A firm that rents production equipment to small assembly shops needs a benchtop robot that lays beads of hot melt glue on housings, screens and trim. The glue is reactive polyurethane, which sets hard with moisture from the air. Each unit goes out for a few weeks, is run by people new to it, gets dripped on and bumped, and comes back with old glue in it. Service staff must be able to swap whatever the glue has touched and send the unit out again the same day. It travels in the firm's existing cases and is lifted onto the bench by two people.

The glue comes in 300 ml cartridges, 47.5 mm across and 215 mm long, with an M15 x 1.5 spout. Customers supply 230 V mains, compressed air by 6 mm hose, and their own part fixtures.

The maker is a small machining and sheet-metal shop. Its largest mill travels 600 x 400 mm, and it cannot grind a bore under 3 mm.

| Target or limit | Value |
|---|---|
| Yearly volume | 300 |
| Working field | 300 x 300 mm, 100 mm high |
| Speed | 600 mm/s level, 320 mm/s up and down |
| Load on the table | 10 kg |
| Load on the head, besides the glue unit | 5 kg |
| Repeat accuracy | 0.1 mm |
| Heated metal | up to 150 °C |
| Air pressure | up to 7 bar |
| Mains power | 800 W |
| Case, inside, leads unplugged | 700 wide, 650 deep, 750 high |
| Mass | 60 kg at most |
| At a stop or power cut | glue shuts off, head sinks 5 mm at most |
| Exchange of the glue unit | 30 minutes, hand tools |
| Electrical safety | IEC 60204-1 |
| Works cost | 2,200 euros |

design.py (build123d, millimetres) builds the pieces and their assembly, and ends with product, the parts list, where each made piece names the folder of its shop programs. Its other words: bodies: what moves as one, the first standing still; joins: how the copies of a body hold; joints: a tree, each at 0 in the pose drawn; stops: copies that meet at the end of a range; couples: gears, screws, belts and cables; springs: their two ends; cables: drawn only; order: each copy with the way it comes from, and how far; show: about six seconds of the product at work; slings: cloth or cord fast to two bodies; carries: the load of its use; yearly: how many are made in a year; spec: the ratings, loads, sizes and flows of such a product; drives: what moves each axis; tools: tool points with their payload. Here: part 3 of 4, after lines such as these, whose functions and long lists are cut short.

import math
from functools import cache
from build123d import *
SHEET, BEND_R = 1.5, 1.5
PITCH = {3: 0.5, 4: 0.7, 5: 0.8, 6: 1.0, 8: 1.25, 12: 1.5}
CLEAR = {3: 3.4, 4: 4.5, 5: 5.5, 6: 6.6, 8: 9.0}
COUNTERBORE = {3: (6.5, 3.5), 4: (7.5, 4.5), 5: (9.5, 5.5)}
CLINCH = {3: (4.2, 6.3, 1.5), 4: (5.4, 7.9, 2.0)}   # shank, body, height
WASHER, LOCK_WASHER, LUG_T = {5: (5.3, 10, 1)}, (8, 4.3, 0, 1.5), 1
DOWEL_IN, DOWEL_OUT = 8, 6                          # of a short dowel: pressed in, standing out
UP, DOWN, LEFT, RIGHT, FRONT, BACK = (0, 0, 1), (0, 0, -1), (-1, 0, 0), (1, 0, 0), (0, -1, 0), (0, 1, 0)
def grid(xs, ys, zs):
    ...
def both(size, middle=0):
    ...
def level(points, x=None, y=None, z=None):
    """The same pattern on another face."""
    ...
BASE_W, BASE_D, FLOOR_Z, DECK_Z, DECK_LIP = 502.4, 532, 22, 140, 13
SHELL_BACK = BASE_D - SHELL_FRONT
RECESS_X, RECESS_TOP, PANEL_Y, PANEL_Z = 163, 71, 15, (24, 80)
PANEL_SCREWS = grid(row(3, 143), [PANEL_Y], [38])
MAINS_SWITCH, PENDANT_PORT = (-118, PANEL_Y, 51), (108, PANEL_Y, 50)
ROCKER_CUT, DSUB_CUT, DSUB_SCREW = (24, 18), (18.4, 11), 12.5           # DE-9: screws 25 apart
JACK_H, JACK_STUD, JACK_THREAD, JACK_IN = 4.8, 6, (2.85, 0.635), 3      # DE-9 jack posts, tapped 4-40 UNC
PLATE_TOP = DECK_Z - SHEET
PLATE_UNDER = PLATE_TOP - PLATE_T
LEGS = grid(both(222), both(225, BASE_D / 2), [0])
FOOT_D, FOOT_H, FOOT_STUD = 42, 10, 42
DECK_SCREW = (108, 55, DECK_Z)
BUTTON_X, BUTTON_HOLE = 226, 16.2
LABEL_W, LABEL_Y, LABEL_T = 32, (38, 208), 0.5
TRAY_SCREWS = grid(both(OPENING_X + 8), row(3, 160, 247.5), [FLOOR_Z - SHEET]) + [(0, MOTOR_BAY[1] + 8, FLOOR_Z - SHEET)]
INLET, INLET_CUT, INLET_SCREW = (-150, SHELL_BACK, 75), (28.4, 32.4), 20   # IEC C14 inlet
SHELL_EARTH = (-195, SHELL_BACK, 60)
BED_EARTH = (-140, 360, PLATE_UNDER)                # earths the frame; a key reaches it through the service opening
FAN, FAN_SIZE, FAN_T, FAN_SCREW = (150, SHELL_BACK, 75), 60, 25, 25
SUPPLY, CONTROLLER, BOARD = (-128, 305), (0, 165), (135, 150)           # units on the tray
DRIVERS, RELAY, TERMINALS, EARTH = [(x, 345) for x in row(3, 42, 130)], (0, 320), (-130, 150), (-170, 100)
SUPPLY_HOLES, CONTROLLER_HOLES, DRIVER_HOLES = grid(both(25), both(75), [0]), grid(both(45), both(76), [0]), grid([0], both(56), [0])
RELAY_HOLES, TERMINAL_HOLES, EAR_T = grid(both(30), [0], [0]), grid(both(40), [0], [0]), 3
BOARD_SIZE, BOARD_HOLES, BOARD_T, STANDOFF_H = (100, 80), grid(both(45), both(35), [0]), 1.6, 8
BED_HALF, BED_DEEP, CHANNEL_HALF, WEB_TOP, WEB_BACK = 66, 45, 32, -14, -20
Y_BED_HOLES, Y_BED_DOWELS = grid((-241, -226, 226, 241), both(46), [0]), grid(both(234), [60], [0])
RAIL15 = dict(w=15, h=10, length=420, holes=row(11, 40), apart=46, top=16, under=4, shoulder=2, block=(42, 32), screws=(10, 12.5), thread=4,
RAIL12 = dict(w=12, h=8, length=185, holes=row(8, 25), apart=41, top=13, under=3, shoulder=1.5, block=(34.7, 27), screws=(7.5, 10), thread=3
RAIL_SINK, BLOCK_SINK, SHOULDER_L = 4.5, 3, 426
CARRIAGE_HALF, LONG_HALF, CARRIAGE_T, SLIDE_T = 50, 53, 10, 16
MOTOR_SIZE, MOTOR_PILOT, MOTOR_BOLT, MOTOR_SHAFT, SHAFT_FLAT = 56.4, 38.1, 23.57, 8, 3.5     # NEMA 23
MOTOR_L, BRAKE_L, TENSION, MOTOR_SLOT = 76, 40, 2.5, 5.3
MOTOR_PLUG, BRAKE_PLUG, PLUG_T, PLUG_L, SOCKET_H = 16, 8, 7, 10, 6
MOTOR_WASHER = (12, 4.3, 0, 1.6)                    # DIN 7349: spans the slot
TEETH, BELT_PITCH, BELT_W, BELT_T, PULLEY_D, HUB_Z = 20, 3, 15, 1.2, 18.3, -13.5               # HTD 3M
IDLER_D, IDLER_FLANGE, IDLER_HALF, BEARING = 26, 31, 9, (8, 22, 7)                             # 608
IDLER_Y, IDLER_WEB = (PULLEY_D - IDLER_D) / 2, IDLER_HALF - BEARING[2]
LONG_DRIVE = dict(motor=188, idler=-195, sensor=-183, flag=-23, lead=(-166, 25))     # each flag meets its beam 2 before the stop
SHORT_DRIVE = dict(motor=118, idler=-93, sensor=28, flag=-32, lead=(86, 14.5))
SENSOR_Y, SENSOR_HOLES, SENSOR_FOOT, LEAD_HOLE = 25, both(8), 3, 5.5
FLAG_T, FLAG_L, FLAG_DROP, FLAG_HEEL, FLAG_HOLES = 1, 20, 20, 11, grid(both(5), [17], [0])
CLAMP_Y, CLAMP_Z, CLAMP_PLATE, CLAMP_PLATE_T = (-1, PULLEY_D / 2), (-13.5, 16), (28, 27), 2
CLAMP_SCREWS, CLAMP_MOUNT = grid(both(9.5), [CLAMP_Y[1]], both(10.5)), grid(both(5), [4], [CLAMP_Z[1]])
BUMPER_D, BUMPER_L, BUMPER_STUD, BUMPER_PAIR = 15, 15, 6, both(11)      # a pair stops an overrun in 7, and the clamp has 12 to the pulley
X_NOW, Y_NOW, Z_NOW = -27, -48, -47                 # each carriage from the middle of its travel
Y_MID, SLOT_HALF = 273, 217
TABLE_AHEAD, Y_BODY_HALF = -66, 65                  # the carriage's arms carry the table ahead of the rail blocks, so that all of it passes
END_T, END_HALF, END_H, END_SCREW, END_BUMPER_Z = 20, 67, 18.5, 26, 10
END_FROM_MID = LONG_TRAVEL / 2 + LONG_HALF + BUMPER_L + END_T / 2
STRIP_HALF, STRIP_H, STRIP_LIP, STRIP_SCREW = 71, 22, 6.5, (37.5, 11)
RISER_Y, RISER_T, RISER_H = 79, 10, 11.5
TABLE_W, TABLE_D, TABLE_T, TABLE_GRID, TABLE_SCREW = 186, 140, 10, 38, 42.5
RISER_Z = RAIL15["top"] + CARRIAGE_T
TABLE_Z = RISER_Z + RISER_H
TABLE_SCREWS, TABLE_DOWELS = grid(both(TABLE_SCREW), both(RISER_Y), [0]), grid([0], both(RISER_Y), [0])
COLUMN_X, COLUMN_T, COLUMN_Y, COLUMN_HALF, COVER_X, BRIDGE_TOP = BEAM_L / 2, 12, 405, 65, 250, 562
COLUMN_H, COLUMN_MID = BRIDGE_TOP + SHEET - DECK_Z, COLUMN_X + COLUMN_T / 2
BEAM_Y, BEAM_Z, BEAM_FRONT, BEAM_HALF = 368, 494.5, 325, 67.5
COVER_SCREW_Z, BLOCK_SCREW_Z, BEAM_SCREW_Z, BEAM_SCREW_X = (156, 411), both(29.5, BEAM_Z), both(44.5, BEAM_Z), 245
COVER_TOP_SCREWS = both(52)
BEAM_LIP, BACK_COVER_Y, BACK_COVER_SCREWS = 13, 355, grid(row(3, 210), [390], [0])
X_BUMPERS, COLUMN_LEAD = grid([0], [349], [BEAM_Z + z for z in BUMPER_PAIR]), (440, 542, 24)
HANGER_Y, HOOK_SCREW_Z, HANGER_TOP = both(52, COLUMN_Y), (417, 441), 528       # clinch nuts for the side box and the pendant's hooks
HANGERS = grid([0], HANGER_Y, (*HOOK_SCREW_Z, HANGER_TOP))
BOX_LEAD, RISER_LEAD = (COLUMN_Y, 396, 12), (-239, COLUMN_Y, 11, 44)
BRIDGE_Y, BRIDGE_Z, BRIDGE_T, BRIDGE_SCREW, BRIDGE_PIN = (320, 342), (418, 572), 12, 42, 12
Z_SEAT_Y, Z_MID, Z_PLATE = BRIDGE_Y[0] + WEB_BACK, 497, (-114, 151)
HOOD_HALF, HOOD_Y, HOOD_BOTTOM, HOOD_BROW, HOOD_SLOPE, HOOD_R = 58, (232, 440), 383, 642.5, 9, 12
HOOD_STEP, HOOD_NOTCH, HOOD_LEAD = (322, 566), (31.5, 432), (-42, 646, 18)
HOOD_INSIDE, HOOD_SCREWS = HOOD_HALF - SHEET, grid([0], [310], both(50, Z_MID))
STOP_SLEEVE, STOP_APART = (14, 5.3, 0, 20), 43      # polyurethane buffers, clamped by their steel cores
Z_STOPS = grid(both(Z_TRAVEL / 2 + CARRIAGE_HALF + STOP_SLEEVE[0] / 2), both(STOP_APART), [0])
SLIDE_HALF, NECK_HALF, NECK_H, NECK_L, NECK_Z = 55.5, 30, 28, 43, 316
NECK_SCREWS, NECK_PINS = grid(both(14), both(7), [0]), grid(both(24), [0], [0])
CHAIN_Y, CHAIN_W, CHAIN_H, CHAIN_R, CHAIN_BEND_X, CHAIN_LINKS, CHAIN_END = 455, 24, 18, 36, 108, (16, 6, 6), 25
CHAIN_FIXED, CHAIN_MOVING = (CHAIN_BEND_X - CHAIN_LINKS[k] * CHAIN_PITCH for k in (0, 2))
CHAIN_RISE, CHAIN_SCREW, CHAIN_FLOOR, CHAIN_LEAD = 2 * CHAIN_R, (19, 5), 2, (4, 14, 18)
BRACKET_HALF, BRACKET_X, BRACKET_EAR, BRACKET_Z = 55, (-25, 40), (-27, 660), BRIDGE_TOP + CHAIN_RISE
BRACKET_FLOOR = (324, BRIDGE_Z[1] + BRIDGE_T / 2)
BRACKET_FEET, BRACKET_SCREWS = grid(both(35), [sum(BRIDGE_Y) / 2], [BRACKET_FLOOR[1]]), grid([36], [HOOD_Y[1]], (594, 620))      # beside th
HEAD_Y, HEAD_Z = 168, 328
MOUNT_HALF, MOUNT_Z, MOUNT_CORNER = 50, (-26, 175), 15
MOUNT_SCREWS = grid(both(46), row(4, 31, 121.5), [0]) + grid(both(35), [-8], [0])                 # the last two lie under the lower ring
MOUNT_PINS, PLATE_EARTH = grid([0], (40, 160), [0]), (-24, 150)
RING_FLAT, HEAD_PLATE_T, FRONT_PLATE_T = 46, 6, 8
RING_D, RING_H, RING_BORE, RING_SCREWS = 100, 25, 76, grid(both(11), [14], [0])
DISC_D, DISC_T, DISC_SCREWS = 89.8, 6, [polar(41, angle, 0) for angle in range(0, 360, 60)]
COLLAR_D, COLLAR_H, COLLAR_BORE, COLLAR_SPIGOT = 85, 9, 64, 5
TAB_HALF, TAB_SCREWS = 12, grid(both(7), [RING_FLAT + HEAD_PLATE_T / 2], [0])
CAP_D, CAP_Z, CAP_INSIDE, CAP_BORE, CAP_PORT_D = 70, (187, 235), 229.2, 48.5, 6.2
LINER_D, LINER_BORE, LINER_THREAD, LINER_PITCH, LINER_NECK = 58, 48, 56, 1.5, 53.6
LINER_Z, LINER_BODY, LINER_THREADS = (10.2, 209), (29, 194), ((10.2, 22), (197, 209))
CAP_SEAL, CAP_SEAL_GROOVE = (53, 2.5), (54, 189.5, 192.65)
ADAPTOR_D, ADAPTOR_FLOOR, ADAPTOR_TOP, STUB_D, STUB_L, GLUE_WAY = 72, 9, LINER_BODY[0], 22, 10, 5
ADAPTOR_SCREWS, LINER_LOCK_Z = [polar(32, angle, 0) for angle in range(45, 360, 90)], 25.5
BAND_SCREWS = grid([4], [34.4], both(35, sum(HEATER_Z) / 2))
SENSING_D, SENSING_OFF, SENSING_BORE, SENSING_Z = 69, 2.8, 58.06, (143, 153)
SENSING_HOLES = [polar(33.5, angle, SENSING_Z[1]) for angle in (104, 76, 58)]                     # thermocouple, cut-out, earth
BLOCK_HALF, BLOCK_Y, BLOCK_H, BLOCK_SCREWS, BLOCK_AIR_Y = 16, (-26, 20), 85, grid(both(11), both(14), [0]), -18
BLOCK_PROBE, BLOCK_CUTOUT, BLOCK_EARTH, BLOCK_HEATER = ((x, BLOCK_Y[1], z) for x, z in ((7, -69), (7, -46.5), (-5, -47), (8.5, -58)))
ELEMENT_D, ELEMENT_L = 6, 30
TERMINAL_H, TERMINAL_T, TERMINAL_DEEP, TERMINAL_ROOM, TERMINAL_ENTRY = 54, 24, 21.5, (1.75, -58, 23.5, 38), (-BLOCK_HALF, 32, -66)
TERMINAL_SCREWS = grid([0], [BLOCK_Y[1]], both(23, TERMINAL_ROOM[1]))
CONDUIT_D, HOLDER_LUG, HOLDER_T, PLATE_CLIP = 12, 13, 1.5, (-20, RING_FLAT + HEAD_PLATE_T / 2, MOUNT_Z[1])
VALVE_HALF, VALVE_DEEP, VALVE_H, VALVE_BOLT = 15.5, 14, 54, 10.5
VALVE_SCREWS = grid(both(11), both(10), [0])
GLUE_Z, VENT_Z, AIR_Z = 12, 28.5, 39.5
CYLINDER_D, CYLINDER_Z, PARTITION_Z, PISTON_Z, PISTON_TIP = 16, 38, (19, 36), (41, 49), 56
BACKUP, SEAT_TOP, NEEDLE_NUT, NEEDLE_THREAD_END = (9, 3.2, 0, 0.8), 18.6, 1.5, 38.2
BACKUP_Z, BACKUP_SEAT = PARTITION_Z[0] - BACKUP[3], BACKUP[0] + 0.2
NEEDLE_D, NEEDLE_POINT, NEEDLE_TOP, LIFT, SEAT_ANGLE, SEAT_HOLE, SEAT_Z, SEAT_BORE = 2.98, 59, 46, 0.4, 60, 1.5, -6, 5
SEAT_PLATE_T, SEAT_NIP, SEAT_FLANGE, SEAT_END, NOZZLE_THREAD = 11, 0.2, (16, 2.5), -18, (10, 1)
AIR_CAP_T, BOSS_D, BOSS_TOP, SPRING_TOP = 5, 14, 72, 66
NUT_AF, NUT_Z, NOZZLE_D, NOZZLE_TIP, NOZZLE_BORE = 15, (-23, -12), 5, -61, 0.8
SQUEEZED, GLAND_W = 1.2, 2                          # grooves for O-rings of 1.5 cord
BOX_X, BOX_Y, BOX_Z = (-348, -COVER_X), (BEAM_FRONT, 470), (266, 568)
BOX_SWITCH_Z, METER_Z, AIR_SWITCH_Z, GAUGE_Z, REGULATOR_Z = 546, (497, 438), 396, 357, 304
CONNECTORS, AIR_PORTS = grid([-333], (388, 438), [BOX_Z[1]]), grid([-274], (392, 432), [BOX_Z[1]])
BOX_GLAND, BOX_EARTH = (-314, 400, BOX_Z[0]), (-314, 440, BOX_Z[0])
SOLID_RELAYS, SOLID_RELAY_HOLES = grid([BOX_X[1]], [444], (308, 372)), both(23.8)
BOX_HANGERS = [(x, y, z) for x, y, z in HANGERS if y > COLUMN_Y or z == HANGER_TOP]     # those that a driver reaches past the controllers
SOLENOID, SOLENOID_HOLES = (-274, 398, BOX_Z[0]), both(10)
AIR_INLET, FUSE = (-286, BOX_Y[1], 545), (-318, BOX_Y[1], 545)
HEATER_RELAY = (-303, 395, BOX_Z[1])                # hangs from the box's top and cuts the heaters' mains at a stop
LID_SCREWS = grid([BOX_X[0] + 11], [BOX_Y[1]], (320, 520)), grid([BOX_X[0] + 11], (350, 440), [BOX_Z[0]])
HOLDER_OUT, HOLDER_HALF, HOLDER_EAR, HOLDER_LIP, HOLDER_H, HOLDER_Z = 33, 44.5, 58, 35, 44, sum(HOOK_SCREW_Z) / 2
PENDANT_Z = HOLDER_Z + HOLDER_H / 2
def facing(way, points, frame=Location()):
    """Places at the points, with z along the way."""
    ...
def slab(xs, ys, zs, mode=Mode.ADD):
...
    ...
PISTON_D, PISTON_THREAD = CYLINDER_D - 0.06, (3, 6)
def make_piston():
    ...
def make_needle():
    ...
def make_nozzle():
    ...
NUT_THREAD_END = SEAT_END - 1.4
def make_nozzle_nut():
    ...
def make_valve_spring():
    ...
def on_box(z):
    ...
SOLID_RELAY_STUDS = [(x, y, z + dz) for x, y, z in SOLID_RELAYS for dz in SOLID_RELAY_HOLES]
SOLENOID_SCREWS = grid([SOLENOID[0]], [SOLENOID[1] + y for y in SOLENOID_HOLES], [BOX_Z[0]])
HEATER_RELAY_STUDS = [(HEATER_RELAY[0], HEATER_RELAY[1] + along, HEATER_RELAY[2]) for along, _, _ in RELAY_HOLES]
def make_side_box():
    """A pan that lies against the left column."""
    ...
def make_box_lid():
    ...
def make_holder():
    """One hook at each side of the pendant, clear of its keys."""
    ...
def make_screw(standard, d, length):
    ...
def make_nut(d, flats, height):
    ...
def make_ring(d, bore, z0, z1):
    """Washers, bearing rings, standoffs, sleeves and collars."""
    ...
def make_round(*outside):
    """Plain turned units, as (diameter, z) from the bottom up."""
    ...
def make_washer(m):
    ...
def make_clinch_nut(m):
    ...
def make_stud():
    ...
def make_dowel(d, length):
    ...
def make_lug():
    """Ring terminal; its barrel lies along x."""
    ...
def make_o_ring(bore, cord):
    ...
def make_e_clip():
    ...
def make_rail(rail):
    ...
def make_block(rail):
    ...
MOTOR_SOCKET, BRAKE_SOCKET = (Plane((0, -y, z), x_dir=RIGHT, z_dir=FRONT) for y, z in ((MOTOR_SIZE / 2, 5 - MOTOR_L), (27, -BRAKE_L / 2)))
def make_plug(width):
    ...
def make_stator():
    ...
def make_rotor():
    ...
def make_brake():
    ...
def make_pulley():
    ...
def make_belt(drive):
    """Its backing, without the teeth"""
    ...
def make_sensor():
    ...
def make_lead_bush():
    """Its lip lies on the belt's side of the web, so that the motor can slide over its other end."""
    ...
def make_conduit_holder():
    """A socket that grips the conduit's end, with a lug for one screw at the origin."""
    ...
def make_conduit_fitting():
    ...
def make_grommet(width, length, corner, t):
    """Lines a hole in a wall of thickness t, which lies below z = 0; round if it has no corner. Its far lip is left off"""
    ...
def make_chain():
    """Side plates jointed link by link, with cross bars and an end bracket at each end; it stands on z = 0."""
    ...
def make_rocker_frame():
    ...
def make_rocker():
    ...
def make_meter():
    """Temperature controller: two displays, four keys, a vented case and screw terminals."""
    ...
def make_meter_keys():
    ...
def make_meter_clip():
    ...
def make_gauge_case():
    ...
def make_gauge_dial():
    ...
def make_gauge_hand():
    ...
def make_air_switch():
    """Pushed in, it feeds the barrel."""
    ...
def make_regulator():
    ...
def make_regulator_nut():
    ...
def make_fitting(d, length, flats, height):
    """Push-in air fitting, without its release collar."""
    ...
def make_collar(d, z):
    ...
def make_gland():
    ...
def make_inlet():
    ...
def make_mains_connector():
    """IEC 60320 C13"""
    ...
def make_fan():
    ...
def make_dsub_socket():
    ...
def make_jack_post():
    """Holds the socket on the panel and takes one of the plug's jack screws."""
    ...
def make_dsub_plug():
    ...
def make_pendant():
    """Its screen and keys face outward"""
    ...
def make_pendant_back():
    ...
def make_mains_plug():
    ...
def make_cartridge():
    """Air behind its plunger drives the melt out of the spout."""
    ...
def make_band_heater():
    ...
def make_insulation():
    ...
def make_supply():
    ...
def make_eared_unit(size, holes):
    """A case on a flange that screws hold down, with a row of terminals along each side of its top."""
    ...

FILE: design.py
@cache
def make_solid_relay():
    with BuildPart() as relay:
        slab(both(22.5), both(29), (0, 23))
        boss(UP, grid(both(13), both(21), [23]), 8, 3)
        for s, y in zip((-1, 1), SOLID_RELAY_HOLES):
            slab(both(5), (y - 5 * s, 29 * s), (EAR_T, 23), Mode.SUBTRACT)
        drill(DOWN, grid([0], SOLID_RELAY_HOLES, [0]), CLEAR[4], EAR_T)
    return relay.part


def make_solenoid():
    with BuildPart() as valve:
        slab(both(11), both(16), (0, 28))
        slab(both(11), both(14), (30, 60))
        turned([(9, 28), (9, 30), (14, 60), (14, 66)])
        drill(DOWN, grid([0], SOLENOID_HOLES, [0]), 3, 8)
    return valve.part


# ================================================================ places
def frame(origin, x_dir, z_dir):
    return Plane(origin, x_dir=x_dir, z_dir=z_dir).location


def moves(points):
    return [Pos(*p) for p in points]


def on_front(point):
    return frame(point, RIGHT, FRONT)


Y_AXIS, X_AXIS, Z_AXIS = frame((0, Y_MID, PLATE_UNDER), BACK, UP), frame((0, BEAM_Y, BEAM_Z), LEFT, FRONT), frame((X_NOW, Z_SEAT_Y, Z_MID), UP, FRONT)
Y_CARRIAGE, X_CARRIAGE, Z_CARRIAGE = Y_AXIS * Pos(Y_NOW, 0), X_AXIS * Pos(-X_NOW, 0), Z_AXIS * Pos(Z_NOW, 0)

AXES = [(Y_AXIS, Y_CARRIAGE, RAIL15, LONG_DRIVE), (X_AXIS, X_CARRIAGE, RAIL15, LONG_DRIVE), (Z_AXIS, Z_CARRIAGE, RAIL12, SHORT_DRIVE)]
PULLEYS = [axis * Pos(drive["motor"], 0) for axis, _, _, drive in AXES]
IDLERS = [axis * Pos(drive["idler"], IDLER_Y) for axis, _, _, drive in AXES]
MOTORS = [p * Pos(0, 0, WEB_BACK) for p in PULLEYS]
STATORS = [p * Rot(0, 0, turn) for p, turn in zip(MOTORS, (0, -90, 180))]       # each with its socket toward its lead
BRAKE, TABLE = STATORS[2] * Pos(0, 0, -MOTOR_L), Y_CARRIAGE * Pos(TABLE_AHEAD, 0)
HOOD, HEAD = Pos(X_NOW, 0), Pos(X_NOW, HEAD_Y, HEAD_Z)
VALVE = HEAD * Pos(0, BLOCK_Y[0] - VALVE_DEEP, -BLOCK_H)
HEAD_PLATE = HEAD * on_front((0, RING_FLAT + HEAD_PLATE_T, 0))
FRONT_PLATE = HEAD_PLATE * Pos(0, 0, -FRONT_PLATE_T)
NECK = FRONT_PLATE * Pos(0, NECK_Z - HEAD_Z, -NECK_L)
ENDS = [Pos(0, Y_MID + s * END_FROM_MID, DECK_Z) * Rot(0, 0, turn) for s, turn in ((-1, 0), (1, 180))]
COLUMNS = [Pos(x, COLUMN_Y, DECK_Z) for x in both(COLUMN_MID)]
COVER_BLOCKS = [Pos(s * COLUMN_MID, BEAM_FRONT + SHEET, BEAM_Z) * Rot(0, turn, 0) for s, turn in ((-1, 180), (1, 0))]
TRAY = Pos(0, 0, FLOOR_Z)
PENDANT = Pos(COVER_X, COLUMN_Y, PENDANT_Z)
SIDES = ((-1, LEFT), (1, RIGHT))
BOX_SWITCH, METERS = on_front(on_box(BOX_SWITCH_Z)), [on_front(on_box(z)) for z in METER_Z]
GAUGE, REGULATOR, AIR_SWITCH = (on_front(on_box(z)) for z in (GAUGE_Z, REGULATOR_Z, AIR_SWITCH_Z))
UNDER_DECK, INSIDE = Pos(0, 0, -LABEL_T - SHEET) * Rot(180, 0, 0), Pos(0, 0, -SHEET) * Rot(180, 0, 0)
CAP_PORT, VALVE_PORT = HEAD * Pos(0, 0, CAP_Z[1]), facing(LEFT, [(-BLOCK_HALF, BLOCK_AIR_Y, AIR_Z - BLOCK_H)], HEAD)[0]
CONDUIT_HOLDER = HEAD * frame(PLATE_CLIP, (-5, -2, 0), UP)
MAINS_PLUGS = [Pos(-128, 358, DECK_Z) * Rot(0, 0, 80), Pos(-162, 412, DECK_Z) * Rot(0, 0, -15)]
BULKHEADS = [*moves(AIR_PORTS), *facing(BACK, [AIR_INLET])]
EARTHS = [Pos(*EARTH, FLOOR_Z - SHEET), Pos(*BOX_EARTH), on_front(SHELL_EARTH)]
HEAD_EARTHS = [HEAD * frame(SENSING_HOLES[2], (8, -5, 0), UP), HEAD * frame(BLOCK_EARTH, DOWN, BACK), HEAD_PLATE * frame((*PLATE_EARTH, HEAD_PLATE_T), LEFT, UP)]
LUG_SEATS = [*HEAD_EARTHS, frame(BED_EARTH, BACK, DOWN)]
LUGS = [p * Pos(0, 0, LOCK_WASHER[3]) for p in LUG_SEATS]


def sunk(m, z):
    """The floor of a counterbore in the face at z."""
    return z - COUNTERBORE[m][1]


# name: standard, diameter, length, places (those of the three drives in the order Y, X, Z)
SCREWS = {
    "Leg screw": ("ISO10642", 6, 20, facing(UP, level(LEGS, z=PLATE_TOP))),
    "Y bed screw": ("ISO10642", 5, 16, facing(UP, Y_BED_SCREWS)),
    "Rail screw": ("ISO4762", 3, 12, [p for axis in (Y_AXIS, X_AXIS) for p in facing(UP, rail_holes(RAIL15, RAIL15["h"] - RAIL_SINK), axis)]),
    "Z rail screw": ("ISO4762", 3, 10, facing(UP, rail_holes(RAIL12, RAIL12["h"] - RAIL_SINK), Z_AXIS)),
    "Stop screw": ("ISO4762", 5, 30, facing(UP, level(Z_STOPS, z=STOP_SLEEVE[3]), Z_AXIS)),
    "Block screw": ("ISO4762", 3, 10, [p for _, car, rail, _ in AXES for p in facing(UP, block_holes(rail, rail["top"] + CARRIAGE_T - BLOCK_SINK), car)]),
    "Motor screw": ("ISO4762", 4, 14, [p for axis, _, _, drive in AXES for p in facing(UP, motor_holes(drive, WEB_TOP + MOTOR_WASHER[3]), axis)]),
    "Pulley screw": ("ISO4026", 3, 5, [p for hub in PULLEYS for way in (RIGHT, BACK) for p in facing(way, [((SHAFT_FLAT + 5) * way[0], (SHAFT_FLAT + 5) * way[1], HUB_Z)], hub)]),
    "Pin screw": ("ISO4762", 5, 10, [p for pin in IDLERS for p in facing(DOWN, [(0, 0, WEB_BACK - WASHER[5][2])], pin)]),
    "Sensor screw": ("ISO4762", 3, 8, [p for axis, _, _, drive in AXES for p in facing(UP, sensor_holes(drive, WEB_TOP + SENSOR_FOOT), axis)]),
    "Flag screw": ("ISO7045", 3, 6, [p for _, car, rail, drive in AXES for p in facing(DOWN, flag_holes(drive, rail["top"] - FLAG_T), car)]),
    "Clamp screw": ("ISO4762", 3, 12, [p for _, car, _, _ in AXES for p in facing(BACK, level(CLAMP_SCREWS, y=CLAMP_Y[1] + BELT_T + CLAMP_PLATE_T), car)]),
    "Carriage screw": ("ISO4762", 4, 10, [p for _, car, rail, _ in AXES for p in facing(UP, level(CLAMP_MOUNT, z=sunk(4, rail["top"] + CARRIAGE_T)), car)]),
    "End block screw": ("ISO4762", 5, 20, facing(UP, level(END_SCREWS, z=sunk(5, DECK_Z + END_H)))),
    "Strip screw": ("ISO4762", 4, 10, [p for end in ENDS for p in facing(FRONT, grid(both(STRIP_SCREW[0]), [-END_T / 2 - SHEET], [STRIP_SCREW[1]]), end)]),
    "Table screw": ("ISO4762", 4, 25, facing(UP, level(TABLE_SCREWS, z=sunk(4, TABLE_Z + TABLE_T)), TABLE)),
    "Deck screw": ("ISO4762", 4, 10, facing(UP, [DECK_SCREW])),
    "Column screw": ("ISO4762", 6, 25, facing(DOWN, level(COLUMN_SCREWS, z=PLATE_UNDER))),
    "Beam screw": ("ISO4762", 6, 25, [p for s, way in SIDES for p in facing(way, level(BEAM_BOLTS, x=s * (COLUMN_X + COLUMN_T)))]),
    "Column cover screw": ("ISO7045", 3, 8, [*facing(FRONT, grid(both(COLUMN_MID), [COLUMN_Y - COLUMN_HALF], COVER_SCREW_Z)),
                                             *facing(BACK, grid(both(COLUMN_MID), [COLUMN_Y + COLUMN_HALF], COVER_SCREW_Z + BLOCK_SCREW_Z)),
                                             *facing(UP, grid(both(COLUMN_MID), [COLUMN_Y + y for y in COVER_TOP_SCREWS], [DECK_Z + COLUMN_H]))]),
    "Cover block screw": ("ISO4762", 3, 20, facing(FRONT, grid(both(COLUMN_MID), [BEAM_FRONT + SHEET + COUNTERBORE[3][1]], BLOCK_SCREW_Z))),
    "Beam cover screw": ("ISO7045", 3, 8, facing(FRONT, grid(both(BEAM_SCREW_X), [BEAM_FRONT], BEAM_SCREW_Z))),
    "Back cover screw": ("ISO7045", 3, 6, [p for way, z in BACK_COVER_FACES for p in facing(way, level(BACK_COVER_SCREWS, z=BEAM_Z + z))]),
    "Bridge screw": ("ISO4762", 5, 40, facing(BACK, grid(both(BRIDGE_SCREW), [BRIDGE_Y[1] + CARRIAGE_T], BRIDGE_Z), HOOD)),
    "Hood screw": ("ISO7045", 3, 8, [p for s, way in SIDES for p in facing(way, level(HOOD_SCREWS, x=s * HOOD_HALF), HOOD)]),
    "Bracket foot screw": ("ISO7045", 3, 8, facing(UP, level(BRACKET_FEET, z=BRACKET_FLOOR[1] + SHEET), HOOD)),
    "Bracket screw": ("ISO7045", 3, 6, facing(BACK, level(BRACKET_SCREWS, y=HOOD_Y[1] + SHEET), HOOD)),
    "Chain screw": ("ISO7045", 3, 6, facing(UP, [(x, y, z + CHAIN_FLOOR) for end in CHAIN_SCREWS for x, y, z in end])),
    "Neck screw": ("ISO4762", 5, 55, facing(UP, level(shifted(NECK_SCREWS, (0, NECK_Z - HEAD_Z)), z=sunk(5, FRONT_PLATE_T)), FRONT_PLATE)),
    "Head screw": ("ISO4762", 4, 14, facing(UP, level(MOUNT_SCREWS, z=HEAD_PLATE_T), HEAD_PLATE)),
    "Ring screw": ("ISO10642", 5, 16, facing(DOWN, RING_SCREWS, HEAD_PLATE)),
    "Valve block screw": ("ISO10642", 4, 16, facing(UP, level(BLOCK_SCREWS, z=DISC_T), HEAD)),
    "Adaptor screw": ("ISO10642", 4, 16, facing(DOWN, ADAPTOR_SCREWS, HEAD)),
    "Disc screw": ("ISO7045", 3, 12, facing(DOWN, DISC_SCREWS, HEAD)),
    "Liner screw": ("ISO4026", 4, 8, [p for s, way in SIDES for p in facing(way, [(s * (LINER_NECK / 2 + 8), 0, LINER_LOCK_Z)], HEAD)]),
    "Collar screw": ("ISO4026", 4, 8, facing(BACK, [(0, LINER_D / 2 + 8, sum(SENSING_Z) / 2)], HEAD)),
    "Upper ring screw": ("ISO4762", 3, 16, facing(UP, level(TAB_SCREWS, z=MOUNT_Z[1] + COLLAR_H), HEAD)),
    "Band screw": ("ISO4762", 3, 8, facing(RIGHT, BAND_SCREWS, HEAD)),
    "Heater screw": ("ISO4026", 3, 4, facing(RIGHT, [(BLOCK_HEATER[0] + ELEMENT_D / 2 + 4, BLOCK_Y[1] - ELEMENT_L / 2, BLOCK_HEATER[2])], HEAD)),
    "Earth screw": ("ISO4762", 4, 8, [p * Pos(0, 0, LUG_T) for p in LUGS]),
    "Terminal cover screw": ("ISO7045", 3, 30, facing(BACK, level(TERMINAL_SCREWS, y=BLOCK_Y[1] + TERMINAL_T), HEAD)),
    "Conduit screw": ("ISO4762", 3, 8, [CONDUIT_HOLDER * Pos(0, 0, HOLDER_T)]),
    "Valve screw": ("ISO4762", 4, 40, facing(FRONT, grid(both(VALVE_BOLT), [-VALVE_DEEP], [GLUE_Z]), VALVE)),
    "Air cap screw": ("ISO4762", 3, 10, facing(UP, level(VALVE_SCREWS, z=VALVE_H + AIR_CAP_T), VALVE)),
    "Seat plate screw": ("ISO4762", 3, 12, facing(DOWN, level(VALVE_SCREWS, z=4 - SEAT_PLATE_T), VALVE)),      # crosswise to 0.7 N m: they load the partition's waist
    "Lift screw": ("ISO4017", 5, 20, facing(UP, [(0, 0, PISTON_TIP + LIFT + 20)], VALVE)),     # set with a spanner from the front, under the lower ring
    "Panel screw": ("ISO7045", 3, 6, facing(FRONT, PANEL_SCREWS)),
    "Inlet screw": ("ISO7045", 3, 8, facing(BACK, level(INLET_SCREWS, y=SHELL_BACK + EAR_T))),
    "Fan screw": ("ISO7045", 4, 30, facing(BACK, FAN_SCREWS)),
    "Tray screw": ("ISO7045", 4, 8, facing(DOWN, TRAY_SCREWS)),
    "Supply screw": ("ISO7045", 4, 6, facing(DOWN, level(shifted(SUPPLY_HOLES, SUPPLY), z=-SHEET), TRAY)),
    "Unit screw": ("ISO4762", 4, 8, facing(UP, level(TRAY_NUTS, z=EAR_T), TRAY)),
    "Board screw": ("ISO7045", 3, 6, facing(UP, level(shifted(BOARD_HOLES, BOARD), z=STANDOFF_H - SHEET + BOARD_T), TRAY)),
    "Box screw": ("ISO7045", 3, 6, facing(LEFT, level(BOX_HANGERS, x=-COVER_X - SHEET))),
    "Holder screw": ("ISO7045", 3, 6, facing(RIGHT, grid([COVER_X + SHEET], HANGER_Y, HOOK_SCREW_Z))),
    "Lid screw": ("ISO7045", 3, 6, facing(BACK, LID_SCREWS[0]) + facing(DOWN, LID_SCREWS[1])),
    "Solenoid screw": ("ISO7045", 3, 8, facing(DOWN, SOLENOID_SCREWS)),
}
# name: thread, the sheet that they are pressed into, places
CLINCH_NUTS = {
    "Recess nut": (3, "Recess frame-1", facing(BACK, level(PANEL_SCREWS, y=PANEL_Y + 2 * SHEET))),
    "Shell nut": (3, "Base shell-1", facing(FRONT, level(INLET_SCREWS, y=SHELL_BACK - SHEET))),
    "Floor nut": (4, "Base shell-1", facing(UP, level(TRAY_SCREWS, z=FLOOR_Z + SHEET))),
    "Tray nut": (4, "Tray-1", facing(DOWN, level(TRAY_NUTS, z=-SHEET), TRAY)),
    "Left cover nut": (3, "Column cover-1", facing(RIGHT, level(HANGERS, x=SHEET - COVER_X))),
    "Right cover nut": (3, "Column cover-2", facing(LEFT, level(HANGERS, x=COVER_X - SHEET))),
    "Back cover nut": (3, "Back cover-1", facing(DOWN, level(CHAIN_SCREWS[0], z=BRIDGE_TOP - SHEET))),
    "Hood nut": (3, "Hood-1", facing(FRONT, level(BRACKET_SCREWS, y=HOOD_Y[1] - SHEET), HOOD)),
    "Bracket nut": (3, "Chain bracket-1", facing(DOWN, level(CHAIN_SCREWS[1], z=BRACKET_Z - SHEET))),
    "Lid nut": (3, "Box lid-1", facing(FRONT, level(LID_SCREWS[0], y=BOX_Y[1] - 2 * SHEET)) + facing(UP, level(LID_SCREWS[1], z=BOX_Z[0] + 2 * SHEET))),
}
# name: diameter, length, the piece that they are pressed into, places of the pressed ends
SHORT_DOWEL = (4, DOWEL_IN + DOWEL_OUT)
DOWELS = {
    "Dowel": (4, 28, "Y carriage-1", facing(UP, level(TABLE_DOWELS, z=RAIL15["top"]), TABLE)),
    "Bed dowel": (*SHORT_DOWEL, "Bed plate-1", facing(DOWN, level(Y_BED_DOWELS, z=DOWEL_IN), Y_AXIS)),
    "Column dowel": (6, 20, "Bed plate-1", facing(UP, level(COLUMN_DOWELS, z=PLATE_UNDER))),
    "Left beam dowel": (*SHORT_DOWEL, "Column-1", facing(RIGHT, level(BEAM_PINS, x=-COLUMN_X - DOWEL_IN))),
    "Right beam dowel": (*SHORT_DOWEL, "Column-2", facing(LEFT, level(BEAM_PINS, x=COLUMN_X + DOWEL_IN))),
    "Bridge dowel": (4, 35, "X carriage-1", facing(FRONT, grid(both(BRIDGE_PIN), [BRIDGE_Y[1] + DOWEL_IN], BRIDGE_Z), HOOD)),
    "Neck dowel": (*SHORT_DOWEL, "Neck-1", facing(DOWN, level(NECK_PINS, z=DOWEL_IN), NECK) + facing(UP, level(NECK_PINS, z=NECK_L - DOWEL_IN), NECK)),
    "Head dowel": (*SHORT_DOWEL, "Front plate-1", facing(UP, level(MOUNT_PINS, z=FRONT_PLATE_T - DOWEL_IN), FRONT_PLATE)),
}
FASTENERS = {**SCREWS, **CLINCH_NUTS, **DOWELS}
BUMPERS = [*(p for end in ENDS for p in facing(BACK, grid(BUMPER_PAIR, [END_T / 2], [END_BUMPER_Z]), end)),
           *(p for s, _ in SIDES for p in facing((-s, 0, 0), level(X_BUMPERS, x=s * COLUMN_X)))]
BEARINGS = [p * Pos(0, 0, z) for p in IDLERS for z in (-IDLER_HALF, IDLER_WEB)]
PROBE = ((4, -4), (4, 0), (7, 0), (7, 5), (3, 6), (3, 10))


def screws(name):
    *size, places = SCREWS[name]
    return [p * make_screw(*size) for p in places]


def clinch_nuts(name):
    return [p * make_clinch_nut(CLINCH_NUTS[name][0]) for p in CLINCH_NUTS[name][2]]


def dowels(name):
    d, length, _, places = DOWELS[name]
    return [p * make_dowel(d, length) for p in places]


def copies(piece, places):
    return [p * piece for p in places]


if __name__ == "__main__":
    assembly = Compound(children=[
        Pos(0, 0, PLATE_TOP) * make_bed_plate(),  # Bed plate-1
        *copies(make_leg(), moves(level(LEGS, z=FLOOR_Z + SHEET))),  # Leg
        Pos() * make_base_shell(),  # Base shell-1
        Pos() * make_recess_frame(),  # Recess frame-1
        Pos() * make_deck(),  # Deck-1
        Pos() * make_front_panel(),  # Front panel-1
        Pos(BUTTON_X, 0, DECK_Z) * make_button_strip(),  # Button strip-1
        TRAY * make_tray(),  # Tray-1
        *copies(make_round((FOOT_D - 2, 0), (FOOT_D, 1), (FOOT_D, 6), (16, FOOT_H), (8, FOOT_H), (8, FOOT_STUD)), moves(LEGS)),  # Foot
        *copies(make_nut(8, 13, 6.8), moves(level(LEGS, z=FLOOR_Z - 6.8))),  # Foot nut
        *copies(make_round((13, -30), (13, -18), (16, -18), (16, 0), (19, 0), (18, 1.5), (13, 1.5), (12.5, 2.5)), moves(BUTTONS[:-1])),  # Push button
        Pos(*BUTTONS[-1]) * make_round((14, -34), (14, -18), (16, -18), (16, 0), (19, 0), (19, 5), (12, 5), (12, 8)),  # Stop switch-1
        Pos(*BUTTONS[-1]) * make_round((16, 8), (28, 10), (28, 14), (24, 17), (14, 18.5)),  # Stop mushroom-1
        *copies(make_nut(16, 19, 3), [p * UNDER_DECK for p in moves(BUTTONS)] + [p * INSIDE for p in moves(CONNECTORS)]),  # Panel nut
        *copies(make_rocker_frame(), [on_front(MAINS_SWITCH), BOX_SWITCH]),  # Rocker frame
        *copies(make_rocker(), [on_front(MAINS_SWITCH), BOX_SWITCH]),  # Rocker
        on_front(PENDANT_PORT) * make_dsub_socket(),  # Pendant socket-1
        *copies(make_jack_post(), facing(FRONT, PORT_SCREWS)),  # Jack post
        frame(INLET, LEFT, BACK) * make_inlet(),  # Mains inlet-1
        frame(INLET, LEFT, BACK) * make_mains_connector(),  # Mains connector-1
        frame(FAN, LEFT, BACK) * Pos(0, 0, -SHEET) * make_fan(),  # Fan-1
        *copies(make_nut(4, 7, 3.2), facing(FRONT, level(FAN_SCREWS, y=SHELL_BACK - SHEET - FAN_T))),  # Fan nut
        TRAY * Pos(*SUPPLY) * make_supply(),  # Power supply-1
        TRAY * Pos(*CONTROLLER) * make_eared_unit((110, 140, 30), tuple(CONTROLLER_HOLES)),  # Motion controller-1
        *copies(make_eared_unit((34, 100, 76), tuple(DRIVER_HOLES)), [TRAY * Pos(*p) for p in DRIVERS]),  # Stepper driver
        *copies(make_eared_unit((50, 34, 36), tuple(RELAY_HOLES)), [TRAY * Pos(*RELAY), frame((*HEATER_RELAY[:2], BOX_Z[1] - SHEET), BACK, DOWN)]),  # Stop relay
        TRAY * Pos(*TERMINALS) * make_eared_unit((70, 24, 20), tuple(TERMINAL_HOLES)),  # Terminal block-1
        TRAY * Pos(*BOARD, STANDOFF_H - SHEET) * make_board(),  # Interface board-1
        *copies(make_ring(CLINCH[3][0], 3, 0, STANDOFF_H), [TRAY * Pos(x, y, -SHEET) for x, y, _ in shifted(BOARD_HOLES, BOARD)]),  # Standoff
        *copies(make_stud(), EARTHS),  # Earth stud
        *copies(make_ring(*LOCK_WASHER), [p * Pos(0, 0, SHEET) for p in EARTHS] + LUG_SEATS),  # Earth washer
        *copies(make_nut(4, 7, 3.2), [p * Pos(0, 0, SHEET + LOCK_WASHER[3]) for p in EARTHS]),  # Earth nut

        Y_AXIS * make_y_bed(),  # Y bed-1
        X_AXIS * make_beam(),  # Beam-1
        Z_AXIS * make_z_plate(),  # Z plate-1
        *copies(make_rail(RAIL15), [axis * Pos(0, y) for axis in (Y_AXIS, X_AXIS) for y in both(RAIL15["apart"])]),  # Rail
        *copies(make_block(RAIL15), [car * p for car in (Y_CARRIAGE, X_CARRIAGE) for p in moves(block_centres(RAIL15))]),  # Rail block
        *copies(make_rail(RAIL12), [Z_AXIS * Pos(0, y) for y in both(RAIL12["apart"])]),  # Z rail
        *copies(make_block(RAIL12), [Z_CARRIAGE * p for p in moves(block_centres(RAIL12))]),  # Z rail block
        *copies(make_stator(), STATORS[:2]),  # Motor
        *copies(make_rotor(), MOTORS[:2]),  # Motor shaft
        STATORS[2] * make_stator(),  # Z motor-1
        MOTORS[2] * make_rotor(),  # Z motor shaft-1
        BRAKE * make_brake(),  # Z brake-1
        *copies(make_plug(MOTOR_PLUG), [p * MOTOR_SOCKET.location for p in STATORS]),  # Motor plug
        BRAKE * BRAKE_SOCKET.location * make_plug(BRAKE_PLUG),  # Brake plug-1
        *copies(make_ring(*MOTOR_WASHER), [p * Pos(0, 0, -MOTOR_WASHER[3]) for p in SCREWS["Motor screw"][3]]),  # Motor washer
        *copies(make_pulley(), PULLEYS),  # Pulley
        *copies(make_idler(), IDLERS),  # Idler
        *copies(make_idler_pin(), IDLERS),  # Idler pin
        *copies(make_ring(12.5, BEARING[0], 0, BEARING[2]), BEARINGS),  # Inner ring
        *copies(make_ring(BEARING[1], 13.1, 0, BEARING[2]), BEARINGS),  # Outer ring
        *copies(make_ring(PIN_SHOULDER, BEARING[0] + 0.1, -IDLER_WEB, IDLER_WEB), IDLERS),  # Bearing spacer
        *copies(make_e_clip(), [p * Pos(0, 0, CLIP_GROOVE[1]) for p in IDLERS]),  # E-clip
        *copies(make_washer(5), [p * Pos(0, 0, WEB_BACK - WASHER[5][2]) for p in IDLERS]),  # Pin washer
        *copies(make_belt(LONG_DRIVE), [Y_AXIS, X_AXIS]),  # Belt
        Z_AXIS * make_belt(SHORT_DRIVE),  # Z belt-1
        *copies(make_belt_clamp(), [car for _, car, _, _ in AXES]),  # Belt clamp
        *copies(make_clamp_plate(), [car for _, car, _, _ in AXES]),  # Clamp plate
        *copies(make_sensor(), [axis * Pos(drive["sensor"], SENSOR_Y, WEB_TOP) for axis, _, _, drive in AXES]),  # Home sensor
        *copies(make_lead_bush(), [axis * Pos(*drive["lead"], WEB_TOP) * Rot(180, 0, 0) for axis, _, _, drive in AXES]),  # Lead bush
        *copies(make_flag(), [car * Pos(drive["flag"], 0, rail["top"]) for _, car, rail, drive in AXES]),  # Flag
        *copies(make_round((4, -BUMPER_STUD), (4, 0), (BUMPER_D, 0), (BUMPER_D, BUMPER_L)), BUMPERS),  # Bumper
        *copies(make_ring(*STOP_SLEEVE), facing(UP, Z_STOPS, Z_AXIS)),  # Stop sleeve

        *copies(make_end_block(), ENDS),  # End block
        Pos(0, Y_MID, DECK_Z) * make_y_strip(),  # Y strip-1
        Y_CARRIAGE * make_y_carriage(),  # Y carriage-1
        *copies(make_riser(), [TABLE * Pos(0, y, RISER_Z) for y in both(RISER_Y)]),  # Riser
        TABLE * Pos(0, 0, TABLE_Z) * make_table(),  # Table-1

        *copies(make_column(), COLUMNS),  # Column
        *copies(make_column_cover(), [COLUMNS[0] * Rot(0, 0, 180), COLUMNS[1]]),  # Column cover
        *copies(make_cover_block(), COVER_BLOCKS),  # Cover block
        Pos(0, BEAM_FRONT, BEAM_Z) * make_beam_cover(),  # Beam cover-1
        Pos(0, 0, BEAM_Z) * make_back_cover(),  # Back cover-1
        X_CARRIAGE * make_x_carriage(),  # X carriage-1
        *copies(make_bridge(), [HOOD * Pos(0, BRIDGE_Y[0], z) for z in BRIDGE_Z]),  # Bridge

        HOOD * make_hood(),  # Hood-1
        *copies(make_hood_side(), [HOOD * Pos(x, 0) for x in (-HOOD_HALF, HOOD_INSIDE)]),  # Hood side
        HOOD * make_chain_bracket(),  # Chain bracket-1
        Pos(0, CHAIN_Y, BRIDGE_TOP) * make_chain(),  # Drag chain-1
        HOOD * facing(BACK, [(HOOD_LEAD[0], HOOD_Y[1] + SHEET, HOOD_LEAD[1])])[0] * make_grommet(HOOD_LEAD[2], HOOD_LEAD[2], 0, SHEET),  # Hood grommet-1
        facing(LEFT, [(-COVER_X - SHEET, *BOX_LEAD[:2])])[0] * make_grommet(BOX_LEAD[2], BOX_LEAD[2], 0, 2 * SHEET),  # Box grommet-1
        frame((CHAIN_FIXED - CHAIN_LEAD[0], CHAIN_Y, BRIDGE_TOP - SHEET), RIGHT, DOWN) * make_grommet(*CHAIN_LEAD[1:], 3, SHEET),  # Chain grommet-1
        Pos(*RISER_LEAD[:2], DECK_Z) * make_grommet(*RISER_LEAD[2:], 3, SHEET),  # Deck grommet-1
        Z_CARRIAGE * make_z_slide(),  # Z slide-1
        NECK * make_neck(),  # Neck-1
        FRONT_PLATE * make_front_plate(),  # Front plate-1

        HEAD_PLATE * make_head_plate(),  # Head plate-1
        HEAD * make_lower_ring(),  # Lower ring-1
        HEAD * make_disc(),  # Insulating disc-1
        HEAD * Pos(0, 0, MOUNT_Z[1]) * make_upper_ring(),  # Upper ring-1
        HEAD * make_jacket(),  # Jacket-1
        HEAD * make_cap(),  # Cap-1
        HEAD * make_liner(),  # Liner-1
        HEAD * make_adaptor(),  # Outlet adaptor-1
        HEAD * Pos(0, 0, ADAPTOR_FLOOR) * make_gasket(),  # Barrel gasket-1
        HEAD * Pos(0, 0, sum(CAP_SEAL_GROOVE[1:]) / 2) * make_o_ring(*CAP_SEAL),  # Cap seal-1
        HEAD * make_band_heater(),  # Band heater-1
        HEAD * make_insulation(),  # Insulation-1
        HEAD * Pos(0, 0, LINER_Z[0]) * make_cartridge(),  # Cartridge-1
        HEAD * make_sensing_collar(),  # Sensing collar-1
        *copies(make_round(*PROBE), facing(UP, [SENSING_HOLES[0]], HEAD) + facing(BACK, [BLOCK_PROBE], HEAD)),  # Thermocouple
        *copies(make_round(*PROBE[:3], (7, 10)), facing(UP, [SENSING_HOLES[1]], HEAD) + facing(BACK, [BLOCK_CUTOUT], HEAD)),  # Thermal cut-out
        *copies(make_lug(), LUGS),  # Earth lug
        CAP_PORT * make_fitting(6, 12, 11, 3.5),  # Cap fitting-1
        HEAD * Pos(0, 0, CAP_INSIDE - 5.2) * make_nut(6, 10, 5.2),  # Cap nut-1
        CAP_PORT * make_collar(12, 3.5),  # Cap collar-1
        CONDUIT_HOLDER * make_conduit_holder(),  # Conduit holder-1
        HEAD * make_valve_block(),  # Valve block-1
        facing(BACK, [BLOCK_HEATER], HEAD)[0] * make_round((ELEMENT_D, -ELEMENT_L), (ELEMENT_D, 0), (4, 0), (4, 4)),  # Valve heater-1
        HEAD * make_terminal_cover(),  # Terminal cover-1
        facing(LEFT, [TERMINAL_ENTRY], HEAD)[0] * make_conduit_fitting(),  # Conduit fitting-1
        VALVE_PORT * make_fitting(5, 5, 10, 14),  # Valve fitting-1
        HEAD * Pos(0, 0, -STUB_L - 0.8) * make_o_ring(12, 2),  # Outlet seal-1
        facing(BACK, [(0, VALVE_DEEP + SQUEEZED / 2, GLUE_Z)], VALVE)[0] * make_o_ring(5, 1.5),  # Glue port seal-1
        facing(BACK, [(0, VALVE_DEEP + SQUEEZED / 2, AIR_Z)], VALVE)[0] * make_o_ring(3, 1.5),  # Air port seal-1
        VALVE * make_valve_body(),  # Valve body-1
        VALVE * make_air_cap(),  # Air cap-1
        VALVE * make_seat_plate(),  # Seat plate-1
        VALVE * make_seat(),  # Valve seat-1
        VALVE * make_partition(),  # Partition-1
        VALVE * make_piston(),  # Piston-1
        VALVE * make_needle(),  # Needle-1
        VALVE * make_nozzle(),  # Nozzle-1
        VALVE * make_nozzle_nut(),  # Nozzle nut-1
        VALVE * Pos(0, 0, PISTON_Z[1]) * make_valve_spring(),  # Valve spring-1
        VALVE * Pos(0, 0, BOSS_TOP) * make_nut(5, 8, 2.5),  # Lock nut-1
        VALVE * Pos(0, 0, PISTON_SEAL_Z) * make_o_ring(13, 1.5),  # Piston seal-1
        VALVE * Pos(0, 0, SEAT_SEAL_Z) * make_o_ring(9, 1.5),  # Seat seal-1
        VALVE * Pos(0, 0, PARTITION_SEAL_Z[0]) * make_o_ring(8, 1.5),  # Glue side seal-1
        VALVE * Pos(0, 0, PARTITION_SEAL_Z[1]) * make_o_ring(7, 1.5),  # Air side seal-1
        VALVE * Pos(0, 0, BACKUP_Z) * make_ring(*BACKUP),  # Back-up washer-1
        VALVE * Pos(0, 0, PISTON_Z[0] - NEEDLE_NUT) * make_nut(3, 5.5, NEEDLE_NUT),  # Needle nut-1
        *copies(make_o_ring(2.8, 1.5), [VALVE * Pos(0, 0, z) for z in (PARTITION_Z[0] + GLAND_W / 2, PARTITION_Z[1] - GLAND_W / 2)]),  # Stem seal

        Pos() * make_side_box(),  # Side box-1
        Pos() * make_box_lid(),  # Box lid-1
        *copies(make_meter(), METERS),  # Temperature controller
        *copies(make_meter_keys(), METERS),  # Controller keypad
        *copies(make_meter_clip(), METERS),  # Controller clip
        AIR_SWITCH * make_air_switch(),  # Air switch-1
        AIR_SWITCH * make_ring(14.5, 10, 0, 3),  # Air switch nut-1
        GAUGE * make_gauge_case(),  # Gauge-1
        GAUGE * make_gauge_dial(),  # Gauge dial-1
        GAUGE * make_gauge_hand(),  # Gauge hand-1
        GAUGE * INSIDE * make_nut(10, 14, 4),  # Gauge nut-1
        REGULATOR * make_regulator(),  # Regulator-1
        REGULATOR * make_regulator_nut(),  # Regulator nut-1
        *copies(make_round((13, -16), (13, -9), (16, -9), (16, 0), (19, 0), (19, 2), (17, 2), (18, 4), (18, 11), (15, 12), (13, 24)), moves(CONNECTORS)),  # Heater connector
        *copies(make_fitting(14, 18, 17, 9), BULKHEADS),  # Bulkhead fitting
        *copies(make_collar(13, 9), BULKHEADS),  # Bulkhead collar
        *copies(make_nut(14, 17, 4), [p * INSIDE for p in BULKHEADS]),  # Bulkhead nut
        facing(BACK, [FUSE])[0] * make_round((4, -30), (4, -24), (10.5, -24), (10.5, -10), (12, -10), (12, 0), (15, 0), (15, 3), (12, 3), (11.5, 10)),  # Fuse holder-1
        facing(BACK, [FUSE])[0] * INSIDE * make_nut(12, 14, 3),  # Fuse nut-1
        facing(DOWN, [BOX_GLAND])[0] * make_gland(),  # Gland-1
        facing(DOWN, [BOX_GLAND])[0] * INSIDE * make_nut(12, 15, 4),  # Gland nut-1
        *copies(make_solid_relay(), [frame(p, BACK, LEFT) for p in level(SOLID_RELAYS, x=BOX_X[1] - SHEET)]),  # Solid-state relay
        *copies(make_stud(), facing(LEFT, SOLID_RELAY_STUDS) + facing(DOWN, HEATER_RELAY_STUDS)),  # Relay stud
        *copies(make_nut(4, 7, 3.2), facing(LEFT, level(SOLID_RELAY_STUDS, x=BOX_X[1] - SHEET - EAR_T)) + facing(DOWN, level(HEATER_RELAY_STUDS, z=BOX_Z[1] - SHEET - EAR_T))),  # Relay nut
        Pos(*SOLENOID) * Pos(0, 0, SHEET) * make_solenoid(),  # Solenoid valve-1
        *copies(make_holder(), [Pos(COVER_X, COLUMN_Y, HOLDER_Z) * Rot(turn, 0, 0) for turn in (180, 0)]),  # Pendant holder
        PENDANT * make_pendant(),  # Pendant-1
        PENDANT * make_pendant_back(),  # Pendant back-1
        *copies(make_dsub_plug(), [on_front(PENDANT_PORT), PENDANT * frame((11, 0, -86), BACK, DOWN)]),  # Pendant plug
        *copies(make_mains_plug(), MAINS_PLUGS),  # Mains plug

        *screws("Leg screw"),  # Leg screw
        *screws("Y bed screw"),  # Y bed screw
        *screws("Rail screw"),  # Rail screw
        *screws("Z rail screw"),  # Z rail screw
        *screws("Stop screw"),  # Stop screw
        *screws("Block screw"),  # Block screw
        *screws("Motor screw"),  # Motor screw
        *screws("Pulley screw"),  # Pulley screw
        *screws("Pin screw"),  # Pin screw
        *screws("Sensor screw"),  # Sensor screw
        *screws("Flag screw"),  # Flag screw
        *screws("Clamp screw"),  # Clamp screw
        *screws("Carriage screw"),  # Carriage screw
        *screws("End block screw"),  # End block screw
        *screws("Strip screw"),  # Strip screw
        *screws("Table screw"),  # Table screw
        *screws("Deck screw"),  # Deck screw
        *screws("Column screw"),  # Column screw
        *screws("Beam screw"),  # Beam screw
        *screws("Column cover screw"),  # Column cover screw
        *screws("Cover block screw"),  # Cover block screw
        *screws("Beam cover screw"),  # Beam cover screw
        *screws("Back cover screw"),  # Back cover screw
        *screws("Bridge screw"),  # Bridge screw
        *screws("Hood screw"),  # Hood screw
        *screws("Bracket foot screw"),  # Bracket foot screw
        *screws("Bracket screw"),  # Bracket screw
        *screws("Chain screw"),  # Chain screw
        *screws("Neck screw"),  # Neck screw
        *screws("Head screw"),  # Head screw
        *screws("Ring screw"),  # Ring screw
        *screws("Valve block screw"),  # Valve block screw
        *screws("Adaptor screw"),  # Adaptor screw
        *screws("Disc screw"),  # Disc screw
        *screws("Liner screw"),  # Liner screw
        *screws("Collar screw"),  # Collar screw
        *screws("Upper ring screw"),  # Upper ring screw
        *screws("Band screw"),  # Band screw
        *screws("Heater screw"),  # Heater screw
        *screws("Earth screw"),  # Earth screw
        *screws("Terminal cover screw"),  # Terminal cover screw
        *screws("Conduit screw"),  # Conduit screw
        *screws("Valve screw"),  # Valve screw
        *screws("Air cap screw"),  # Air cap screw
        *screws("Seat plate screw"),  # Seat plate screw
        *screws("Lift screw"),  # Lift screw
        *screws("Panel screw"),  # Panel screw
        *screws("Inlet screw"),  # Inlet screw
        *screws("Fan screw"),  # Fan screw
        *screws("Tray screw"),  # Tray screw
        *screws("Supply screw"),  # Supply screw
        *screws("Unit screw"),  # Unit screw
        *screws("Board screw"),  # Board screw
        *screws("Box screw"),  # Box screw
        *screws("Holder screw"),  # Holder screw
        *screws("Lid screw"),  # Lid screw
        *screws("Solenoid screw"),  # Solenoid screw
        *clinch_nuts("Recess nut"),  # Recess nut
        *clinch_nuts("Shell nut"),  # Shell nut
        *clinch_nuts("Floor nut"),  # Floor nut
        *clinch_nuts("Tray nut"),  # Tray nut
        *clinch_nuts("Left cover nut"),  # Left cover nut
        *clinch_nuts("Right cover nut"),  # Right cover nut
        *clinch_nuts("Back cover nut"),  # Back cover nut
        *clinch_nuts("Hood nut"),  # Hood nut
        *clinch_nuts("Bracket nut"),  # Bracket nut
        *clinch_nuts("Lid nut"),  # Lid nut
        *dowels("Dowel"),  # Dowel
        *dowels("Bed dowel"),  # Bed dowel
        *dowels("Column dowel"),  # Column dowel
        *dowels("Left beam dowel"),  # Left beam dowel
        *dowels("Right beam dowel"),  # Right beam dowel
        *dowels("Bridge dowel"),  # Bridge dowel
        *dowels("Neck dowel"),  # Neck dowel
        *dowels("Head dowel"),  # Head dowel
    ])


# ================================================================ product
ALUMINIUM, PROFILE, STEEL, STAINLESS, BRASS = "aluminium 6061-T6", "aluminium 6063-T6", "steel DC01", "stainless steel 304", "brass C360"
LAMINATE = "phenolic laminate", "#8a6a3a plastic"       # the glass-cloth grade G-3, for 170 C
WHITE, BLUE, GOLD, BLACK, RED, ORANGE = "#eef0f3 paint", "#1450c8 paint", "#d9a521 anodised aluminium", "black plastic", "#c0181e plastic", "#f0781e plastic"


def made(folder, material, finish=None, **more):
    return {"folder": folder, "material": material, "finish": finish or material, **more}


def bought(name, finish, grams, threads=(), **more):
    return {"bought": name, "finish": finish, "grams": grams, **({"threads": list(threads)} if threads else {}), **more}


def thread(male, d, pitch, z0, z1, x=0, y=0):
    return {"male": male, "d": d, "pitch": pitch, "from": [x, y, z0], "to": [x, y, z1]}


def tapped(m, points, z0, z1):
    return [thread(False, m, PITCH[m], z0, z1, x, y) for x, y, _ in points]


def o_ring(size):
    return {"bought": f"ORING {size}", "material": "rubber FKM", "finish": "black rubber"}


def panel_nut(d, pitch, height, finish="chrome"):
    return bought(f"panel nut M{d}x{pitch}", finish, round(d * height / 25, 1), [thread(False, d, pitch, 0, height)], material="brass")


MOTOR_TORQUE = 2.0
STEPPER = f"stepper motor NEMA 23, two-phase, {MOTOR_TORQUE} N m, 4 A, 1.8 mH, {MOTOR_L} long, flange tapped M4"
BRAKE_STEPPER = f"{STEPPER}, with spring-applied brake 24 V 4 W 2.8 N m"
MOTOR_THREADS = tapped(4, grid(both(MOTOR_BOLT), both(MOTOR_BOLT), [0]), 0, -7)
ROCKER, STOP, METER = "rocker switch, two-pole, 250 V 16 A, snap-in", "emergency stop switch 16 mm, latching, normally closed, 3 A", "temperature controller 48 x 48, 230 V, type K, SSR output"
GAUGE_NAME, TEACH, BULKHEAD, CAP_FITTING = "pressure gauge 40 mm, 0 to 10 bar", "teach pendant 24 V, 320 x 240 screen", "bulkhead push-in fitting 6 mm", "push-in fitting M6 x 12 with sealing ring, 6 mm"

PIECES = {
    "Bed plate": made("bed_plate", ALUMINIUM), "Leg": made("leg", ALUMINIUM), "Base shell": made("base_shell", STEEL, WHITE), "Deck": made("deck", STAINLESS),
    "Front panel": made("front_panel", STEEL, BLUE), "Button strip": made("button_strip", STEEL, "#3c82e6 paint"), "Tray": made("tray", "galvanised steel DX51D", "zinc steel"),
    "Recess frame": made("recess_frame", STEEL, WHITE), "Interface board": made("board", "FR4", "green plastic"),
    "Y bed": made("y_bed", PROFILE), "Beam": made("beam", PROFILE), "Z plate": made("z_plate", ALUMINIUM),
    "Idler": made("idler", ALUMINIUM), "Idler pin": made("idler_pin", "stainless steel 303"), "Belt clamp": made("belt_clamp", ALUMINIUM),
    "Clamp plate": made("clamp_plate", STAINLESS), "Flag": made("flag", STAINLESS),
    "End block": made("end_block", ALUMINIUM), "Y strip": made("y_strip", STAINLESS), "Y carriage": made("y_carriage", ALUMINIUM, GOLD),
    "Riser": made("riser", ALUMINIUM, GOLD), "Table": made("table", ALUMINIUM, GOLD),
    "Column": made("column", ALUMINIUM, GOLD), "Column cover": made("column_cover", STEEL, WHITE), "Cover block": made("cover_block", ALUMINIUM, WHITE),
    "Beam cover": made("beam_cover", STEEL, WHITE), "Back cover": made("back_cover", STEEL, WHITE), "X carriage": made("x_carriage", ALUMINIUM),
    "Bridge": made("bridge", ALUMINIUM), "Hood": made("hood", STEEL, WHITE), "Hood side": made("hood_side", STEEL, WHITE), "Chain bracket": made("chain_bracket", STEEL, WHITE),
    "Z slide": made("z_slide", ALUMINIUM, GOLD), "Neck": made("neck", ALUMINIUM, GOLD), "Front plate": made("front_plate", ALUMINIUM, GOLD),
    "Insulating disc": made("disc", *LAMINATE), "Terminal cover": made("terminal_cover", *LAMINATE), "Sensing collar": made("sensing_collar", ALUMINIUM),
    "Head plate": made("head_plate", ALUMINIUM, GOLD),
    "Lower ring": made("lower_ring", ALUMINIUM, GOLD), "Upper ring": made("upper_ring", ALUMINIUM, GOLD), "Jacket": made("jacket", "PTFE", "#f4f4f0 plastic"),
    "Cap": made("cap", "PPSU", "#f4f2ea plastic", threads=[thread(False, LINER_THREAD, LINER_PITCH, CAP_MOUTH[1] + 1, CAP_SEAT - RELIEF)]),
    "Liner": made("liner", ALUMINIUM, threads=[thread(True, LINER_THREAD, LINER_PITCH, *zs) for zs in LINER_THREADS]),
    "Outlet adaptor": made("adaptor", BRASS, threads=[thread(False, LINER_THREAD, LINER_PITCH, ADAPTOR_MOUTH[1], ADAPTOR_FLOOR + RELIEF)]),
    "Barrel gasket": made("gasket", "rubber FKM", "black rubber"),
    "Valve block": made("valve_block", ALUMINIUM), "Valve body": made("valve_body", ALUMINIUM, "#5f9c98 anodised aluminium"), "Air cap": made("air_cap", ALUMINIUM),
    "Seat plate": made("seat_plate", BRASS), "Partition": made("partition", BRASS), "Nozzle": made("nozzle", BRASS),
    "Valve seat": made("seat", "stainless steel 420", threads=[thread(True, *NOZZLE_THREAD, SEAT_END, -SEAT_PLATE_T)]),
    "Nozzle nut": made("nozzle_nut", BRASS, threads=[thread(False, *NOZZLE_THREAD, NUT_Z[1], NUT_THREAD_END)]),
    "Piston": made("piston", BRASS, threads=[thread(False, 3, PITCH[3], PISTON_Z[0], PISTON_Z[0] + PISTON_THREAD[1])]),
    "Needle": made("needle", "stainless steel 420", threads=[thread(True, 3, PITCH[3], NEEDLE_TOP, NEEDLE_THREAD_END)]),
    "Valve spring": made("valve_spring", STAINLESS),
    "Side box": made("side_box", STEEL, WHITE), "Box lid": made("box_lid", STEEL, WHITE), "Pendant holder": made("holder", STEEL, WHITE),

    "Foot": bought("levelling foot M8, 42 across, rubber sole", "zinc steel", 70, [thread(True, 8, PITCH[8], FOOT_STUD, FOOT_H)], material="steel"),
    "Foot nut": {"bought": "ISO4032 M8"}, "Earth nut": {"bought": "ISO4032 M4"}, "Lock nut": {"bought": "ISO4035 M5"}, "Earth stud": {"bought": "STUD M4x12"},
    "Relay stud": {"bought": "STUD M4x12"}, "Relay nut": {"bought": "ISO4032 M4"}, "Earth lug": bought("ring terminal M4, nickel, for 1.5 mm2", "steel", 0.6, material="nickel"),
    "Earth washer": bought("toothed lock washer DIN 6798 M4", "zinc steel", 0.2, material="spring steel"),
    "Motor washer": bought("thick washer DIN 7349 M4", "zinc steel", 1.2, material="steel"), "Pin washer": {"bought": "ISO7089 M5"},
    "Standoff": {"bought": f"STANDOFF M3x{STANDOFF_H}"}, "E-clip": {"bought": "DIN6799 6"},
    "Inner ring": {"bought": "BEARING 608"}, "Outer ring": {"bought": "BEARING 608"}, "Gland": {"bought": "GLAND M12", "finish": BLACK},
    "Panel nut": panel_nut(16, 1, 3), "Air switch nut": panel_nut(10, 0.75, 3), "Gauge nut": panel_nut(10, 1, 4), "Bulkhead nut": panel_nut(14, 1, 4, "brass"), "Gland nut": panel_nut(12, 1.5, 4),
    "Push button": bought("push button 16 mm, momentary, two-pole, 24 V 2 A", "chrome", 15, [thread(True, 16, 1, 0, -18)]),
    "Air switch": bought("hand valve 3/2, push-pull with detent, venting, 8 bar, panel mount", "chrome", 40, [thread(True, 10, 0.75, 4, -SHEET)]),
    "Stop switch": bought(STOP, BLACK, 18, [thread(True, 16, 1, 0, -18)]), "Stop mushroom": bought(STOP, RED, 5),
    "Rocker frame": bought(ROCKER, BLACK, 10, material="PA6"), "Rocker": bought(ROCKER, RED, 2),
    "Pendant socket": bought("D-sub socket DE-9", "zinc steel", 8, tapped(3, grid(both(DSUB_SCREW), [0], [0]), -SHEET, -SHEET - 4)),
    "Jack post": bought("D-sub jack post, 5 across flats, M3 stud, tapped 4-40 UNC", "chrome", 1,
                        [thread(True, 3, PITCH[3], 0, -JACK_STUD), thread(False, *JACK_THREAD, JACK_H, JACK_H - JACK_IN - 1)], material="brass"),
